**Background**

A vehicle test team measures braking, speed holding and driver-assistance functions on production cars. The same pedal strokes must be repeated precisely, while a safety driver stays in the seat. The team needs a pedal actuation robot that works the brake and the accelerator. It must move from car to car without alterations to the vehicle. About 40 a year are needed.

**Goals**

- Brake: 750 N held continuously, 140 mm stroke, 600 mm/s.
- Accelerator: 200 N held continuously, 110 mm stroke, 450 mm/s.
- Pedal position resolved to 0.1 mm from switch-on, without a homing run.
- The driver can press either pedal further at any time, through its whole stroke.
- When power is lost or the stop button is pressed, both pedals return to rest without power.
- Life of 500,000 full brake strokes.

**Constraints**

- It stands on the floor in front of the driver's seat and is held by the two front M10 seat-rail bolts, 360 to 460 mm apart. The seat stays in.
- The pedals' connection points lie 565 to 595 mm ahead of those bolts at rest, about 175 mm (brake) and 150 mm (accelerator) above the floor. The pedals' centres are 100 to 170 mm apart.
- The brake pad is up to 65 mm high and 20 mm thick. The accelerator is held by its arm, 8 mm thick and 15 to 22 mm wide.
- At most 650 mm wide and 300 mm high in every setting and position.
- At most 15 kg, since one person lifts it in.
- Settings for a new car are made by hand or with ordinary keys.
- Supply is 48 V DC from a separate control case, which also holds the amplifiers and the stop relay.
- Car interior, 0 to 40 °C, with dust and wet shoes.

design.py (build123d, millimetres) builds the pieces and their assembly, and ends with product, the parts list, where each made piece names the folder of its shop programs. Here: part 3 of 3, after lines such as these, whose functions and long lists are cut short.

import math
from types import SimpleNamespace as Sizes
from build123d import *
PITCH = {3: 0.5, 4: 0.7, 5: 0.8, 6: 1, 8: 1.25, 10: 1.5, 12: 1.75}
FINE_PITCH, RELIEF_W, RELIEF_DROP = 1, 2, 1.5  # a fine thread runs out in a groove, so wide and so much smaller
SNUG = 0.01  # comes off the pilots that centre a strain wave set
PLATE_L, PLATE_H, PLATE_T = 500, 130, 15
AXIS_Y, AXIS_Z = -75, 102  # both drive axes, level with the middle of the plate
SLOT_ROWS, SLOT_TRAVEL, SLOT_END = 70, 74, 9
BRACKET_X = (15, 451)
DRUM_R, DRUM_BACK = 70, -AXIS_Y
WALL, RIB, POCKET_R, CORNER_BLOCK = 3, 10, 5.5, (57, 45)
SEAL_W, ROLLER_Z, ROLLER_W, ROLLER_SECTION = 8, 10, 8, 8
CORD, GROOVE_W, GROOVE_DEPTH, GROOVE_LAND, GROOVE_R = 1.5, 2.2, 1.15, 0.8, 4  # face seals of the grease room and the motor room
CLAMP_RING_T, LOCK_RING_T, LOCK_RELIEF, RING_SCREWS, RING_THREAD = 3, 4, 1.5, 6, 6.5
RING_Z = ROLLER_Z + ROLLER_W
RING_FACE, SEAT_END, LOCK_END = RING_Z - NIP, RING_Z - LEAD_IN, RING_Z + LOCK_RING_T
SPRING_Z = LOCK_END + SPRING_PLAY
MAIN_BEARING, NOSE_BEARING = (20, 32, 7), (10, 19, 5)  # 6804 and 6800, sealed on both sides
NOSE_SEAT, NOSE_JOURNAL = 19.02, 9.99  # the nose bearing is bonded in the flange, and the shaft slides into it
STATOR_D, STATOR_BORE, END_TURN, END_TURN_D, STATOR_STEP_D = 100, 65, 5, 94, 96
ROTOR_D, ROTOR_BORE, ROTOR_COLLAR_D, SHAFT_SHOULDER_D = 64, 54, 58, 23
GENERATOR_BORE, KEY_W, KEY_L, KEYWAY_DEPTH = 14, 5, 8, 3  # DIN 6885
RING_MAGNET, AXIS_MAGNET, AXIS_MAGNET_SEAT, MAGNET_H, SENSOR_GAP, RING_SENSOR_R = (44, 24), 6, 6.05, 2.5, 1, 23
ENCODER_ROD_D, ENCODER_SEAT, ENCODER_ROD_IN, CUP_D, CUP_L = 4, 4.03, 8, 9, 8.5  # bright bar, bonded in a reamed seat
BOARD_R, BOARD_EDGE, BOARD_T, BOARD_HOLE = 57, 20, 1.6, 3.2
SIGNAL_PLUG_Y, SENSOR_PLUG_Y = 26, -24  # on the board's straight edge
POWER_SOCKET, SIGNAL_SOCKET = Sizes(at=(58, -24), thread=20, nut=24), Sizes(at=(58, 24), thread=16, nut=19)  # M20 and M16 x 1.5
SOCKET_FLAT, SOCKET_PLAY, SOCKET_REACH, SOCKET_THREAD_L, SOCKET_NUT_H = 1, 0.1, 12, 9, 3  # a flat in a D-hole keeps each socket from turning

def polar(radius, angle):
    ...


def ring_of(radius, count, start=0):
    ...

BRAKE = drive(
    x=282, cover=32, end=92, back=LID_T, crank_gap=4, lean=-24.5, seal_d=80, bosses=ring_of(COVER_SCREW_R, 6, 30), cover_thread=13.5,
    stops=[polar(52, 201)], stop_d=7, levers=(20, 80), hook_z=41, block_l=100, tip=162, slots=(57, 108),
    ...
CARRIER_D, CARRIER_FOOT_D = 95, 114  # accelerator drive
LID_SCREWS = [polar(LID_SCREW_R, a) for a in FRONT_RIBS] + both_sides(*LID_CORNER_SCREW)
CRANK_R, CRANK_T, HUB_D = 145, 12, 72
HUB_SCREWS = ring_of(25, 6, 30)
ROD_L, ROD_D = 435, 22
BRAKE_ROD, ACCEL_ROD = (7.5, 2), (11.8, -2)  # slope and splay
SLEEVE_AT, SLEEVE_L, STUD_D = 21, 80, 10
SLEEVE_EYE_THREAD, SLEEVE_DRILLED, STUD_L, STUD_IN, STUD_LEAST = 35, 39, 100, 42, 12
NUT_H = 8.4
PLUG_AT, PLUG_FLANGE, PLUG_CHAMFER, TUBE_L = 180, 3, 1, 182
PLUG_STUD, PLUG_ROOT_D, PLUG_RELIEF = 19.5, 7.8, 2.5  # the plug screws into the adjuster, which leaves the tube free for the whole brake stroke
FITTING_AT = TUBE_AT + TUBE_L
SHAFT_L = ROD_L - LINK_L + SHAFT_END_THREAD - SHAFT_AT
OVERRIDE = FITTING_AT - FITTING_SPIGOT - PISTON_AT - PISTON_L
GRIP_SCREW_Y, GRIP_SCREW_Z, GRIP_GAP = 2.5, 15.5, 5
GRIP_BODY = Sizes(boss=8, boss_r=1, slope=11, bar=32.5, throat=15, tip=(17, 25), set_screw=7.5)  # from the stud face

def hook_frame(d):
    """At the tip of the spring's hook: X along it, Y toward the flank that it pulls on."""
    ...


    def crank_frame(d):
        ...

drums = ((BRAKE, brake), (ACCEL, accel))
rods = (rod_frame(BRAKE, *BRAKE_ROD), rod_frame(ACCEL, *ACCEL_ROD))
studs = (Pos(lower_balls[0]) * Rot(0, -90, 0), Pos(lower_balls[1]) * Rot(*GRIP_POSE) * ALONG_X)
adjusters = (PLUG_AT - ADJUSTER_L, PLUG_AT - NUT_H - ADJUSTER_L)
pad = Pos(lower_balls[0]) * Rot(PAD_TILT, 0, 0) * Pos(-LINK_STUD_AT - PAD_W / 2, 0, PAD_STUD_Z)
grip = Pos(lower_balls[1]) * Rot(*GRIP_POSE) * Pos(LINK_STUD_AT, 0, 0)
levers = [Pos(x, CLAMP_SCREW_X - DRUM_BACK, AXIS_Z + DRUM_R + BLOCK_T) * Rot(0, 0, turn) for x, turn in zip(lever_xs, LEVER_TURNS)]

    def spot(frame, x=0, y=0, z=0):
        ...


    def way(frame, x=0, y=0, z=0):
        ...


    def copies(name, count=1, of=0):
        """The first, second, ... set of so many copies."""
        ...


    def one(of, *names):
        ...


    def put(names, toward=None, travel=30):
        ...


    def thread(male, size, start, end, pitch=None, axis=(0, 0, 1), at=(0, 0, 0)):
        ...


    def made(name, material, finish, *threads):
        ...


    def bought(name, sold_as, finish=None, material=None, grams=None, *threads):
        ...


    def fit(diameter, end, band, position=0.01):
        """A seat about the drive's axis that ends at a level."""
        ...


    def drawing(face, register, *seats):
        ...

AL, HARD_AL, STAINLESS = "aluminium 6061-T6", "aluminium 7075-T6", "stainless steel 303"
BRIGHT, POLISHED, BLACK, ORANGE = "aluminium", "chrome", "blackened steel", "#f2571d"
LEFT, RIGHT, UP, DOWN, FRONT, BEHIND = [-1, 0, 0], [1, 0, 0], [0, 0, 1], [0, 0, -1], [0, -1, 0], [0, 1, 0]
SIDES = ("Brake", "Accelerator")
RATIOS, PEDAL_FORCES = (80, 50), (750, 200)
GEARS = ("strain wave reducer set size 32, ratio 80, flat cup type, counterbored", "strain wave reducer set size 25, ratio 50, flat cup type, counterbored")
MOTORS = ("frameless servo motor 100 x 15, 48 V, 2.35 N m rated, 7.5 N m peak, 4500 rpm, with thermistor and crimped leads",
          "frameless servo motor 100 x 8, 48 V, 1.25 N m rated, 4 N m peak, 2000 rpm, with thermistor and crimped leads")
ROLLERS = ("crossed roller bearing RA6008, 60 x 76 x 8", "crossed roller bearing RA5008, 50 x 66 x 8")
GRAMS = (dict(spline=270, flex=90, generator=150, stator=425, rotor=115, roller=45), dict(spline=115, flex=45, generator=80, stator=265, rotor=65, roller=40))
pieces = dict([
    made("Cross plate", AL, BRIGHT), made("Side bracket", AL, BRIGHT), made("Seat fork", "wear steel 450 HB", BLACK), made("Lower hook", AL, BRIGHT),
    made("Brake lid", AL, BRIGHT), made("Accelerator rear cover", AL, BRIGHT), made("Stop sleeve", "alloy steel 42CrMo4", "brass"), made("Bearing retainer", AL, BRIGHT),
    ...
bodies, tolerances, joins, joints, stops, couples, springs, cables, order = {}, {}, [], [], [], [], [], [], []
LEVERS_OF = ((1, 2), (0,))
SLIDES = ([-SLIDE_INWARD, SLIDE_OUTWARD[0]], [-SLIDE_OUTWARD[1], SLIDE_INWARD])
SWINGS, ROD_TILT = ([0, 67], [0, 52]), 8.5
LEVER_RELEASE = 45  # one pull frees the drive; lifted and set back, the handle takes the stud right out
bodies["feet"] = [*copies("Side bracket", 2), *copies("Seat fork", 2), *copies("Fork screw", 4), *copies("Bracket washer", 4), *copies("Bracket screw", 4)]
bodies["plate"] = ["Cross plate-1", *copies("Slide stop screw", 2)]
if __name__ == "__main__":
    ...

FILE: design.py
    PLATE_SLIDE = [BRACKET_X[1] - PLATE_L + SLOT_END, BRACKET_X[0] - SLOT_END]
    joints.append({"name": "plate position", "type": "slide", "on": "feet", "moves": "plate", "at": [PLATE_L / 2, PLATE_T, AXIS_Z], "axis": RIGHT, "range": PLATE_SLIDE,
                   "holds_by": ["Bracket washer-1", "Cross plate-1"]})
    stops += [{"joint": "plate position", "at": end, "between": [screw, "Cross plate-1"]} for end, screw in zip(PLATE_SLIDE, ("Bracket screw-3", "Bracket screw-1"))]

    order += [
        put(["Cross plate-1"]), put(copies("Slide stop screw", 2), DOWN),
        *[step for i in range(2) for step in (
            {"group": f"foot {i + 1}", "steps": [put(one(i, "Side bracket")), put(one(i, "Seat fork"), DOWN), put(copies("Fork screw", 2, i), DOWN)]}, put([f"@foot {i + 1}"], BEHIND))],
        put(copies("Bracket washer", 4), FRONT), put(copies("Bracket screw", 4), FRONT)]

    for i, (side, (d, at), rod) in enumerate(zip(SIDES, drums, rods)):
        name, grams = side.lower(), GRAMS[i]
        own = lambda *names: [f"{side} {n}-1" for n in names]
        pieces.update([
            made(f"{side} clamp block", AL, BRIGHT), made(f"{side} gear cover", AL, BRIGHT), made(f"{side} housing", AL, BRIGHT), made(f"{side} crank", HARD_AL, BRIGHT),
            made(f"{side} clamp ring", AL, BRIGHT), made(f"{side} lock ring", STAINLESS, "stainless steel", thread(False, d.lock_thread, 0, LOCK_RING_T, FINE_PITCH)),
            made(f"{side} output flange", HARD_AL, BRIGHT, thread(True, d.lock_thread, SEAT_END + LOCK_RELIEF, SPRING_Z, FINE_PITCH)),
            made(f"{side} rotor shaft", HARD_AL, BRIGHT), made(f"{side} return spring", "spring steel", BLACK),
            made(f"{side} encoder rod", STAINLESS, "stainless steel", thread(True, ENCODER_ROD_D, d.rod_l, d.rod_l - CUP_L + MAGNET_H)),
            bought(f"{side} lip seal", f"radial shaft seal {d.land_d} x {d.seal_d} x {SEAL_W} NBR", "black rubber", "rubber NBR", 14),
            bought(f"{side} O-ring", f"ORING {d.gear_d}x{CORD}"),
            *[bought(f"{side} output bearing {part} ring", ROLLERS[i], "steel", "steel", grams["roller"]) for part in ("inner", "outer")],
            bought(f"{side} circular spline", GEARS[i], "steel", "steel", grams["spline"]), bought(f"{side} flexspline", GEARS[i], "steel", "steel", grams["flex"]),
            bought(f"{side} wave generator", GEARS[i], "steel", "steel", grams["generator"]),
            bought(f"{side} stator", MOTORS[i], "copper", "steel", grams["stator"]), bought(f"{side} rotor", MOTORS[i], "nickel", "steel", grams["rotor"])])

        # The set's maker asks H7 and h7 pilots that run true within 0.02. The circular spline's rim centres both the output bearing and the motor
        corner, spline_lip = (DRUM_BACK - WALL, DRUM_R - WALL), fit(d.gear_d, d.lip_end - 0.5, "H6")
        register = fit(d.chamber_d, d.chamber_top - 0.5, "H6") if d is BRAKE else fit(d.chamber_d - SNUG, RING_FACE - 1, "h6")
        tolerances.update({
            f"{side} housing": drawing((*corner, d.cover), fit(d.gear_d, d.gear_end, "H6"), fit(MAIN_BEARING[1], d.lip_z, "H6"), fit(STATOR_D, d.rim_z - 1, "H7", 0.1)),
            f"{side} gear cover": drawing((*corner, d.cover), register, fit(d.roller_od, RING_Z - 1, "H6"), fit(d.seal_d, SEAL_W, "H8", 0.1)),
            f"{side} output flange": drawing((d.land_d / 2 - 1.5, 0, ROLLER_Z), fit(d.roller_d, RING_Z - 1, "js6"), fit(NOSE_SEAT, d.pilot_end - 1, "H6"), fit(d.flex_bore - SNUG, d.pilot_end - 0.5, "js6")),
            f"{side} rotor shaft": drawing((SHAFT_SHOULDER_D / 2 - 0.5, 0, d.lip_z), fit(MAIN_BEARING[0], d.lip_z, "js6"), fit(NOSE_JOURNAL, d.pilot_end, "js6"), fit(GENERATOR_BORE - SNUG, d.bearing_z, "js6"))})
        if d is BRAKE:
            tolerances["Brake spline carrier"] = drawing((d.lip_d / 2 - 1, 0, d.chamber_top), fit(d.chamber_d - SNUG, d.chamber_top, "h6"), spline_lip)
        else:
            tolerances["Spline carrier"] = drawing((CARRIER_FOOT_D / 2 - 2, 0, d.cover), fit(d.chamber_d, RING_FACE - 1, "H6"), spline_lip)

        back = ["Brake lid-1"] if d is BRAKE else ["Accelerator rear cover-1"]
        cover_screws = copies(f"{side} cover screw", len(d.cover_screws))
        back_screws = copies("Lid screw", len(LID_SCREWS)) if d is BRAKE else copies("Accelerator cover screw", len(d.cover_screws), 1)
        stop_parts = [["Stop sleeve-1"], ["Brake stop screw-1"], ["Rest pin-1"], own("buffer")] if d is BRAKE else [own("buffer"), copies("Accelerator stop screw", 2)]
        carrier, carrier_screw = ("Brake spline carrier", "Brake carrier screw") if d is BRAKE else ("Spline carrier", "Carrier screw")
        carrier_parts = [copies(carrier), copies(carrier_screw, len(d.carrier_screws))]
        set_screws = [] if d is BRAKE else ["Stud set screw-1"]
        hub_screws = copies(f"{side} hub screw", len(HUB_SCREWS) if d is BRAKE else 1)
        ring_screws, retainer_screws, hook_screws = copies("Clamp ring screw", RING_SCREWS, i), copies("Retainer screw", 3, i), copies("Hook screw", 2, i)
        spline_screws, flex_screws = copies(f"{side} spline screw", len(d.spline_screws)), copies(f"{side} flexspline screw", len(d.flex_screws))
        posts, board_screws, socket_nuts = copies("Standoff", 4, i), copies("Board screw", 4, i), one(i, "Power socket nut", "Signal socket nut")
        upper_nut, lower_nut = (["Self-locking nut-1"], []) if d is BRAKE else (["Lock nut-1"], ["Lock nut-2"])

        bodies[f"{name} drive"] = [
            *own("housing", "gear cover", "clamp block", "lip seal", "O-ring", "output bearing outer ring", "clamp ring", "circular spline", "stator", "return spring"), *back,
            *one(i, "Lower hook", "Main bearing outer ring", "Bearing retainer", "Encoder board", "Lid seal", "Power socket", "Signal socket"),
            *cover_screws, *back_screws, *sum(stop_parts + carrier_parts, []), *ring_screws, *retainer_screws, *hook_screws, *spline_screws, *posts, *board_screws, *socket_nuts]
        bodies[f"{name} rotor"] = [*own("rotor shaft", "rotor", "wave generator"), *one(i, "Main bearing inner ring", "Nose bearing inner ring", "Shaft key", "Shaft nut", "Rotor encoder magnet")]
        bodies[f"{name} crank"] = [
            *own("crank", "output flange", "output bearing inner ring", "lock ring", "flexspline", "encoder rod"), *hub_screws, *flex_screws,
            *one(i, "Hub dowel", "Nose bearing outer ring", "Magnet cup", "Output encoder magnet", "Crank pin", "Pin washer", "Pin nut", "Rod end ball", "Knob collar", "Star knob")]
        bodies[f"{name} rod head"] = one(i, "Rod sleeve", "Rod end")
        bodies[f"{name} stud"] = one(i, "Adjuster stud")
        bodies[f"{name} rod"] = [*one(i, "Push tube", "Length adjuster", "Tube plug", "End fitting", "Guide bush", "Wiper ring"), *upper_nut, *lower_nut]
        bodies[f"{name} shaft"] = one(i, "Push shaft", "Guide piston", "Ball joint socket", "Ball joint boot")

        joins += [
            [*own("stator", "housing"), "glue"], [*own("rotor", "rotor shaft"), "glue"], [*one(i, "Rotor encoder magnet"), *own("rotor shaft"), "glue"],
            [*one(i, "Output encoder magnet", "Magnet cup"), "glue"], [*own("lip seal", "gear cover"), "press"], [*one(i, "Guide bush", "End fitting"), "press"],
            [*one(i, "Nose bearing outer ring"), *own("output flange"), "glue"], [*own("encoder rod", "output flange"), "glue"],
            [*own("buffer"), "Rest pin-1" if d is BRAKE else "Accelerator stop screw-2", "press"],
            [*one(i, "Hub dowel"), *own("output flange"), "press"]]  # m6 in H7 is only a light drive fit, and the crank shuts the dowel in
        locked_threads = [one(i, "Rod end", "Rod sleeve"), one(i, "Tube plug", "Push tube"), one(i, "Guide piston", "Push shaft"), one(i, "Push shaft", "Ball joint socket"),
                          one(i, "End fitting", "Push tube"), own("lock ring", "output flange"), one(i, "Magnet cup") + own("encoder rod")]
        joins += [[*pair, "glue"] for pair in locked_threads]  # thread locker

        along, back_along, splay = way(rod, z=1), way(rod, z=-1), (BRAKE_ROD, ACCEL_ROD)[i][1]
        engaged, per_mm = SLEEVE_AT + SLEEVE_L - STUD_IN + STUD_L - adjusters[i], 360 / PITCH[STUD_D]
        shortest = round((adjusters[i] + engaged - PLUG_AT + PLUG_STUD) * per_mm)  # the two studs meet in the adjuster
        joints += [
            {"name": f"{name} position", "type": "slide", "on": "plate", "moves": f"{name} drive", "at": spot(at, DRUM_BACK, 0, d.hook_z), "axis": RIGHT, "range": SLIDES[i],
             "after": {f"lever {k + 1}": LEVER_RELEASE for k in LEVERS_OF[i]}, "holds_by": [*own("clamp block"), "Cross plate-1"]},
            *[{"name": f"lever {k + 1}", "type": "screw", "pitch": PITCH[6], "on": f"{name} drive", "moves": f"lever {k + 1}", "at": spot(levers[k]), "axis": UP, "range": [0, LEVER_RELEASE],
               "holds_by": [*one(k, "Clamp lever stud"), *own("clamp block")]} for k in LEVERS_OF[i]],
            {"name": name, "type": "hinge", "on": f"{name} drive", "moves": f"{name} crank", "at": spot(at, z=ROLLER_Z + ROLLER_W / 2), "axis": RIGHT, "range": SWINGS[i]},
            {"name": f"{name} motor", "type": "hinge", "on": f"{name} drive", "moves": f"{name} rotor", "at": spot(at, z=d.bearing_z), "axis": RIGHT},
            # The car's pedal carries the rod's far end. Only for the full sideways tilt is the other rod lifted; off the pedal a rod swings on until it lies on something
            {"name": f"{name} rod end", "type": "ball", "on": f"{name} crank", "moves": f"{name} rod head", "at": spot(rod), "axis": RIGHT,
             "range": {"tilt": [-ROD_TILT - splay, ROD_TILT - splay], "lean": [-ROD_TILT, ROD_TILT], "turn": [-70, 15]}, "after": {f"{SIDES[1 - i].lower()} rod end.turn": -30}, "holds_by": "load"},
            # With 12 mm of the stud left in each thread, the two settings give a rod of 435 to 485. Turned further, the stud comes out of the sleeve too
            {"name": f"{name} coarse length", "type": "screw", "pitch": PITCH[STUD_D], "on": f"{name} rod head", "moves": f"{name} stud", "at": spot(rod, z=SLEEVE_AT + SLEEVE_L), "axis": along,
             "range": [0, (STUD_IN - STUD_LEAST) * per_mm], "holds_by": one(i, "Adjuster stud", "Rod sleeve")},
            {"name": f"{name} fine length", "type": "screw", "pitch": PITCH[STUD_D], "on": f"{name} stud", "moves": f"{name} rod", "at": spot(rod, z=adjusters[i]), "axis": along,
             "range": [shortest, round((engaged + NUT_H + 4) * per_mm)], "holds_by": [*upper_nut, *one(i, "Adjuster stud")], "comes_out": True},
            # The pedal's spring keeps the piston on the plug, and off the pedal only the wiper's drag does. The shaft also turns freely
            {"name": f"{name} override", "type": "slide", "on": f"{name} rod", "moves": f"{name} shaft", "at": spot(rod, z=FITTING_AT), "axis": along, "range": [0, OVERRIDE], "holds_by": one(i, "Wiper ring", "Push shaft")},
            # The clamp is fast on the pedal, which sets this angle; off the pedal it hangs
            {"name": f"{name} ball joint", "type": "ball", "on": f"{name} shaft", "moves": f"{name} clamp", "at": spot(rod, z=ROD_L), "axis": RIGHT,
             "range": {"tilt": [-18, 18], "lean": [-18, 18], "turn": [-180, 180]}, "holds_by": "load"}]
        bodies.update({f"lever {k + 1}": one(k, "Clamp lever stud", "Clamp lever handle") for k in LEVERS_OF[i]})
        inward, outward = SLIDES[i] if d is BRAKE else SLIDES[i][::-1]
        stops += [
            {"joint": name, "at": 0, "between": own("crank", "buffer")},
            {"joint": f"{name} position", "at": inward, "between": one(i, "Lower hook", "Slide stop screw")},
            {"joint": f"{name} position", "at": outward, "between": [*own("clamp block"), *one(1 - i, "Side bracket")]},
            {"joint": f"{name} fine length", "at": shortest, "between": one(i, "Adjuster stud", "Tube plug")},
            {"joint": f"{name} override", "at": 0, "between": one(i, "Guide piston", "Tube plug")},
            {"joint": f"{name} override", "at": OVERRIDE, "between": one(i, "Guide piston", "End fitting")}]
        couples.append({"follows": f"{name} motor", "drive": name, "ratio": -RATIOS[i], "between": own("wave generator", "flexspline"), "unit": True})
        strip_z = SPRING_Z + d.strip_w / 2
        springs.append({"copy": f"{side} return spring-1", "from": [f"{name} drive", spot(at * hook_frame(d), z=strip_z)], "to": [f"{name} crank", spot(crank_frame(d) * d.tang, z=strip_z)]})

        def lead(size, finish, *points):
            return {"d": size, "finish": finish, "through": [[f"{name} drive", spot(at, *p), way(at, *heading)] for p, heading in points]}

        # The motor's leads end in crimped pins that snap into the power socket, and the signal socket's lead in a plug on the board. They hang in loops in the
        # rear pocket; both sockets are nutted from outside, so the lid comes off without them
        tail, winding, loop, parts = d.panel_inside - SOCKET_REACH, d.rim_z + END_TURN / 2, d.motor_floor + 3, d.board_z + BOARD_T + 2
        for (dx, dy), colour, (x, y, angle) in zip(ring_of(3.5, 3, 180), ("red", "black", "blue"), ((58, 2, 4), (68, 9, 15), (63, 5, 9))):
            cables.append(lead(2.7, f"{colour} plastic", ((POWER_SOCKET.at[0] + dx, POWER_SOCKET.at[1] + dy, tail), (0, 0, -1)), ((x, -10, loop), (0, 1, 0)),
                               ((x - 1, y, d.rim_z - 2), (-0.5, 0.3, 1)), ((*polar(END_TURN_D / 2, angle), winding), (*polar(-1, angle), 0))))
        cables.append(lead(1.2, "grey plastic", ((*SIGNAL_SOCKET.at, tail), (0, 0, -1)), ((54, 32, loop + 2), (-0.6, 1, 0)), ((45, 39, d.rim_z), (-0.5, 0, 1)),
                           ((33, 37, winding + 3), (-1, -0.3, 0.6)), ((BOARD_EDGE - 2, SIGNAL_PLUG_Y, parts), (-1, 0, 0))))
        cables.append(lead(1.2, "white plastic", ((30, SENSOR_PLUG_Y, d.rim_z + END_TURN), (0, 0, 1)), ((BOARD_EDGE - 2, SENSOR_PLUG_Y, parts), (-1, 0, 0))))

        order += [
            {"group": f"{name} rotor", "steps": [put(own("rotor shaft")), put(own("rotor"), LEFT, 60), put(one(i, "Rotor encoder magnet"), RIGHT), put(one(i, "Shaft key"), way(at, x=1))]},
            # The spring goes in wound, out of a sleeve, and the two splines are meshed in the open before the generator comes near
            {"group": f"{name} gear", "steps": [
                put(own("gear cover")), put(own("output bearing inner ring", "output bearing outer ring"), RIGHT, 60), put(own("clamp ring"), RIGHT, 50), put(ring_screws, RIGHT, 50),
                put(own("lip seal"), LEFT), put(own("output flange"), LEFT, 50), put(own("lock ring"), RIGHT, 50), put(one(i, "Nose bearing inner ring", "Nose bearing outer ring"), RIGHT),
                put(own("return spring"), RIGHT, 40), *[put(part, RIGHT, 40) for part in carrier_parts], put(own("flexspline"), RIGHT), put(flex_screws, RIGHT, 40),
                put(own("circular spline"), RIGHT), put(spline_screws, RIGHT), put(own("O-ring"), RIGHT)]},
            {"group": f"{name} motor", "steps": [
                put(own("housing")), put(one(i, "Main bearing inner ring", "Main bearing outer ring"), LEFT, 50), put(one(i, "Bearing retainer"), LEFT, 50), put(retainer_screws, LEFT, 50),
                put(own("stator"), RIGHT, 50), put([f"@{name} rotor"], RIGHT, 80), put(own("wave generator"), LEFT, 50), put(one(i, "Shaft nut"), LEFT)]},
            {"group": f"{name} back", "steps": [put(back), put(one(i, "Lid seal"), LEFT), put(one(i, "Power socket", "Signal socket"), LEFT, 40), put(socket_nuts, RIGHT)]},
            # The rotor is turned slowly from behind while the generator enters the meshed gear
            {"group": f"{name} drive", "steps": [
                put([f"@{name} gear"]), put([f"@{name} motor"], RIGHT, 60), put(cover_screws, LEFT, 50), put(own("encoder rod"), RIGHT, 80),
                put(one(i, "Magnet cup"), RIGHT), put(one(i, "Output encoder magnet"), RIGHT), put(posts, RIGHT), put(one(i, "Encoder board"), RIGHT), put(board_screws, RIGHT),
                put([f"@{name} back"], RIGHT), put(back_screws, RIGHT), put(one(i, "Hub dowel"), LEFT), *[put(part, LEFT, 40) for part in stop_parts],
                put(own("crank"), LEFT), put(hub_screws, LEFT), put(one(i, "Lower hook"), DOWN), put(hook_screws, DOWN)]},
            {"put": [f"@{name} drive"], "path": [[0, 0, -8], [0, -80, 0]]},
            put(own("clamp block"), UP, 20), *[put(one(k, "Clamp lever stud", "Clamp lever handle"), UP) for k in LEVERS_OF[i]],
            put(one(i, "Crank pin"), LEFT, 40), put(one(i, "Pin washer"), RIGHT, 12), put(one(i, "Pin nut"), RIGHT, 12),
            {"group": f"{name} fitting", "steps": [put(one(i, "End fitting")), put(one(i, "Wiper ring"), back_along), put(one(i, "Guide bush"), back_along)]},
            {"group": f"{name} clamp", "steps": [put(["Brake pedal plate-1"]), put(copies("Clamp bar screw", 4), way(pad, y=1), 50), put(copies("Pedal clamp bar", 2), way(pad, y=-1), 50)] if d is BRAKE else
             [put(["Accelerator clamp body-1"]), put(copies("Jaw screw", 2), way(grip, x=-1), 50), put(["Accelerator clamp jaw-1"], way(grip, x=1))]},
            {"group": f"{name} rod", "steps": [
                put(one(i, "Push shaft")), put([f"@{name} fitting"], back_along, SHAFT_L), put(one(i, "Guide piston"), back_along), put(one(i, "Push tube"), back_along, TUBE_L + 10),
                put(one(i, "Tube plug"), back_along), *[put([n], back_along) for n in lower_nut], put(one(i, "Length adjuster"), back_along), put(upper_nut, back_along),
                put(one(i, "Adjuster stud"), back_along, STUD_L), put(one(i, "Rod sleeve"), back_along), put(one(i, "Rod end", "Rod end ball"), back_along, 50),
                put(one(i, "Ball joint socket", "Ball joint boot", "Ball stud"), along), put([f"@{name} clamp"], way(studs[i], z=1), 14),
                *[put([screw], way(grip, y=-1)) for screw in set_screws]]},
            put([f"@{name} rod"], LEFT, 56), put(one(i, "Knob collar"), LEFT, 40), put(one(i, "Star knob"), LEFT, 22)]

    bodies["brake clamp"] = ["Brake pedal plate-1", "Ball stud-1", *copies("Pedal clamp bar", 2), *copies("Clamp bar screw", 4)]
    bodies["accelerator clamp"] = ["Accelerator clamp body-1", "Ball stud-2", "Stud set screw-1"]
    joins.append(["Ball stud-1", "Brake pedal plate-1", "glue"])  # thread locker
    joins.append(["Rest pin-1", "Brake gear cover-1", "press"])
    stops.append({"joint": "accelerator", "at": SWINGS[1][1], "between": ["Accelerator crank-1", "Accelerator stop screw-1"]})

    # The clamp grips the pedal's arm, not its pad: 7 to 13 thick, and at 8 thick 13 to 24 wide. Two screws draw the jaw onto it; with no pedal in it, it slides on them
    bodies["accelerator jaw"] = ["Accelerator clamp jaw-1", *copies("Jaw screw", 2)]
    joints.append({"name": "accelerator jaw", "type": "slide", "on": "accelerator clamp", "moves": "accelerator jaw", "at": spot(grip, GRIP_BODY.throat, GRIP_SCREW_Y),
                   "axis": way(grip, x=1), "range": [-GRIP_GAP, 0], "holds_by": "load"})
    stops += [{"joint": "accelerator jaw", "at": 0, "between": ["Jaw screw-1", "Accelerator clamp body-1"]},
              {"joint": "accelerator jaw", "at": -GRIP_GAP, "between": ["Accelerator clamp jaw-1", "Accelerator clamp body-1"]}]

    def stroke(name, crank, pedal):
        """The crank swings, the rod keeps its line and the clamp tips with the pedal."""
        return {name: crank, f"{name} rod end.turn": -crank, f"{name} ball joint.turn": pedal}

    product = {
        "name": "Vehicle pedal actuation robot, brake and accelerator",
        "yearly": 40,
        "pieces": pieces, "bodies": bodies, "joins": joins, "joints": joints, "stops": stops, "couples": couples, "springs": springs,
        # After gear losses of a quarter. The rated torques hold 750 and 200 N on top of the return springs, which asks most where a crank stands about square
        # to its rod; the amplifiers hold the peak to what the gears bear.
        "drives": [
            {"joint": "brake", "by": ["Brake stator-1", "Brake rotor-1"], "rated": 140, "peak": 180, "speed": 335, "brake": False},
            {"joint": "accelerator", "by": ["Accelerator stator-1", "Accelerator rotor-1"], "rated": 46, "peak": 62, "speed": 240, "brake": False}],
        "tools": [{"on": "Crank pin-1", "at": spot(rods[0]), "payload_kg": 76}, {"on": "Crank pin-2", "at": spot(rods[1]), "payload_kg": 20}],
        # Rails, fused in the control case that stands apart: 48 V, 23 A rated and 29 A peak for the brake, 6 A and 8 A for the accelerator; 5 V, 0.15 A a drive.
        # Each motor: its amplifier in the case, three phases through an angled plug, the 35 A power socket and three 2.5 mm2 PTFE leads.
        # Each encoder board: 5 V and two RS-422 links through the signal socket; the winding's thermistor is a divider on the board.
        # The stop button or a tripped amplifier drops the case's two-channel relay, which cuts the 48 V rail at once. There are no holding brakes: whenever a motor is dead,
        # its return spring (11 and 22 N m at rest) and the pedal's own turn the gear back (about 10 and 21 N m, an estimate) until the crank lies on its buffer. That margin is too small: wider springs and longer motors must come before delivery. The relay's resting contacts put
        # a star of three 10 W resistors (10 and 1.8 ohm) on each motor, so that its rotor comes in slowly. The rods' slides let the driver press further.
        "cables": cables,
        "order": order, "tolerances": tolerances,
        "show": [
            {"move": stroke("accelerator", 25, -8), "seconds": 0.9}, {"move": stroke("accelerator", 52, -16), "seconds": 0.9}, {"move": stroke("accelerator", 0, 0), "seconds": 0.7},
            {"move": stroke("brake", 60, -20), "seconds": 0.8}, {"move": stroke("brake", 25, -8), "seconds": 0.7},
            {"move": {"brake override": 70}, "seconds": 0.6}, {"move": {"brake override": 0}, "seconds": 0.6}, {"move": stroke("brake", 0, 0), "seconds": 0.8}],
        "stands": False, "mounted": copies("Seat fork", 2),
        "spec": {
            "grams": 11000,
            "volts": 48, "use": "vehicle",
            "loads": [{"joint": name, "newton_metres": round(force * CRANK_R / 1000)} for name, force in zip(("brake", "accelerator"), PEDAL_FORCES)]
            + [{"on": f"Crank pin-{k + 1}", "newtons": force, "way": way(rod, z=-1), "at": spot(rod)} for k, (rod, force) in enumerate(zip(rods, PEDAL_FORCES))]},
    }
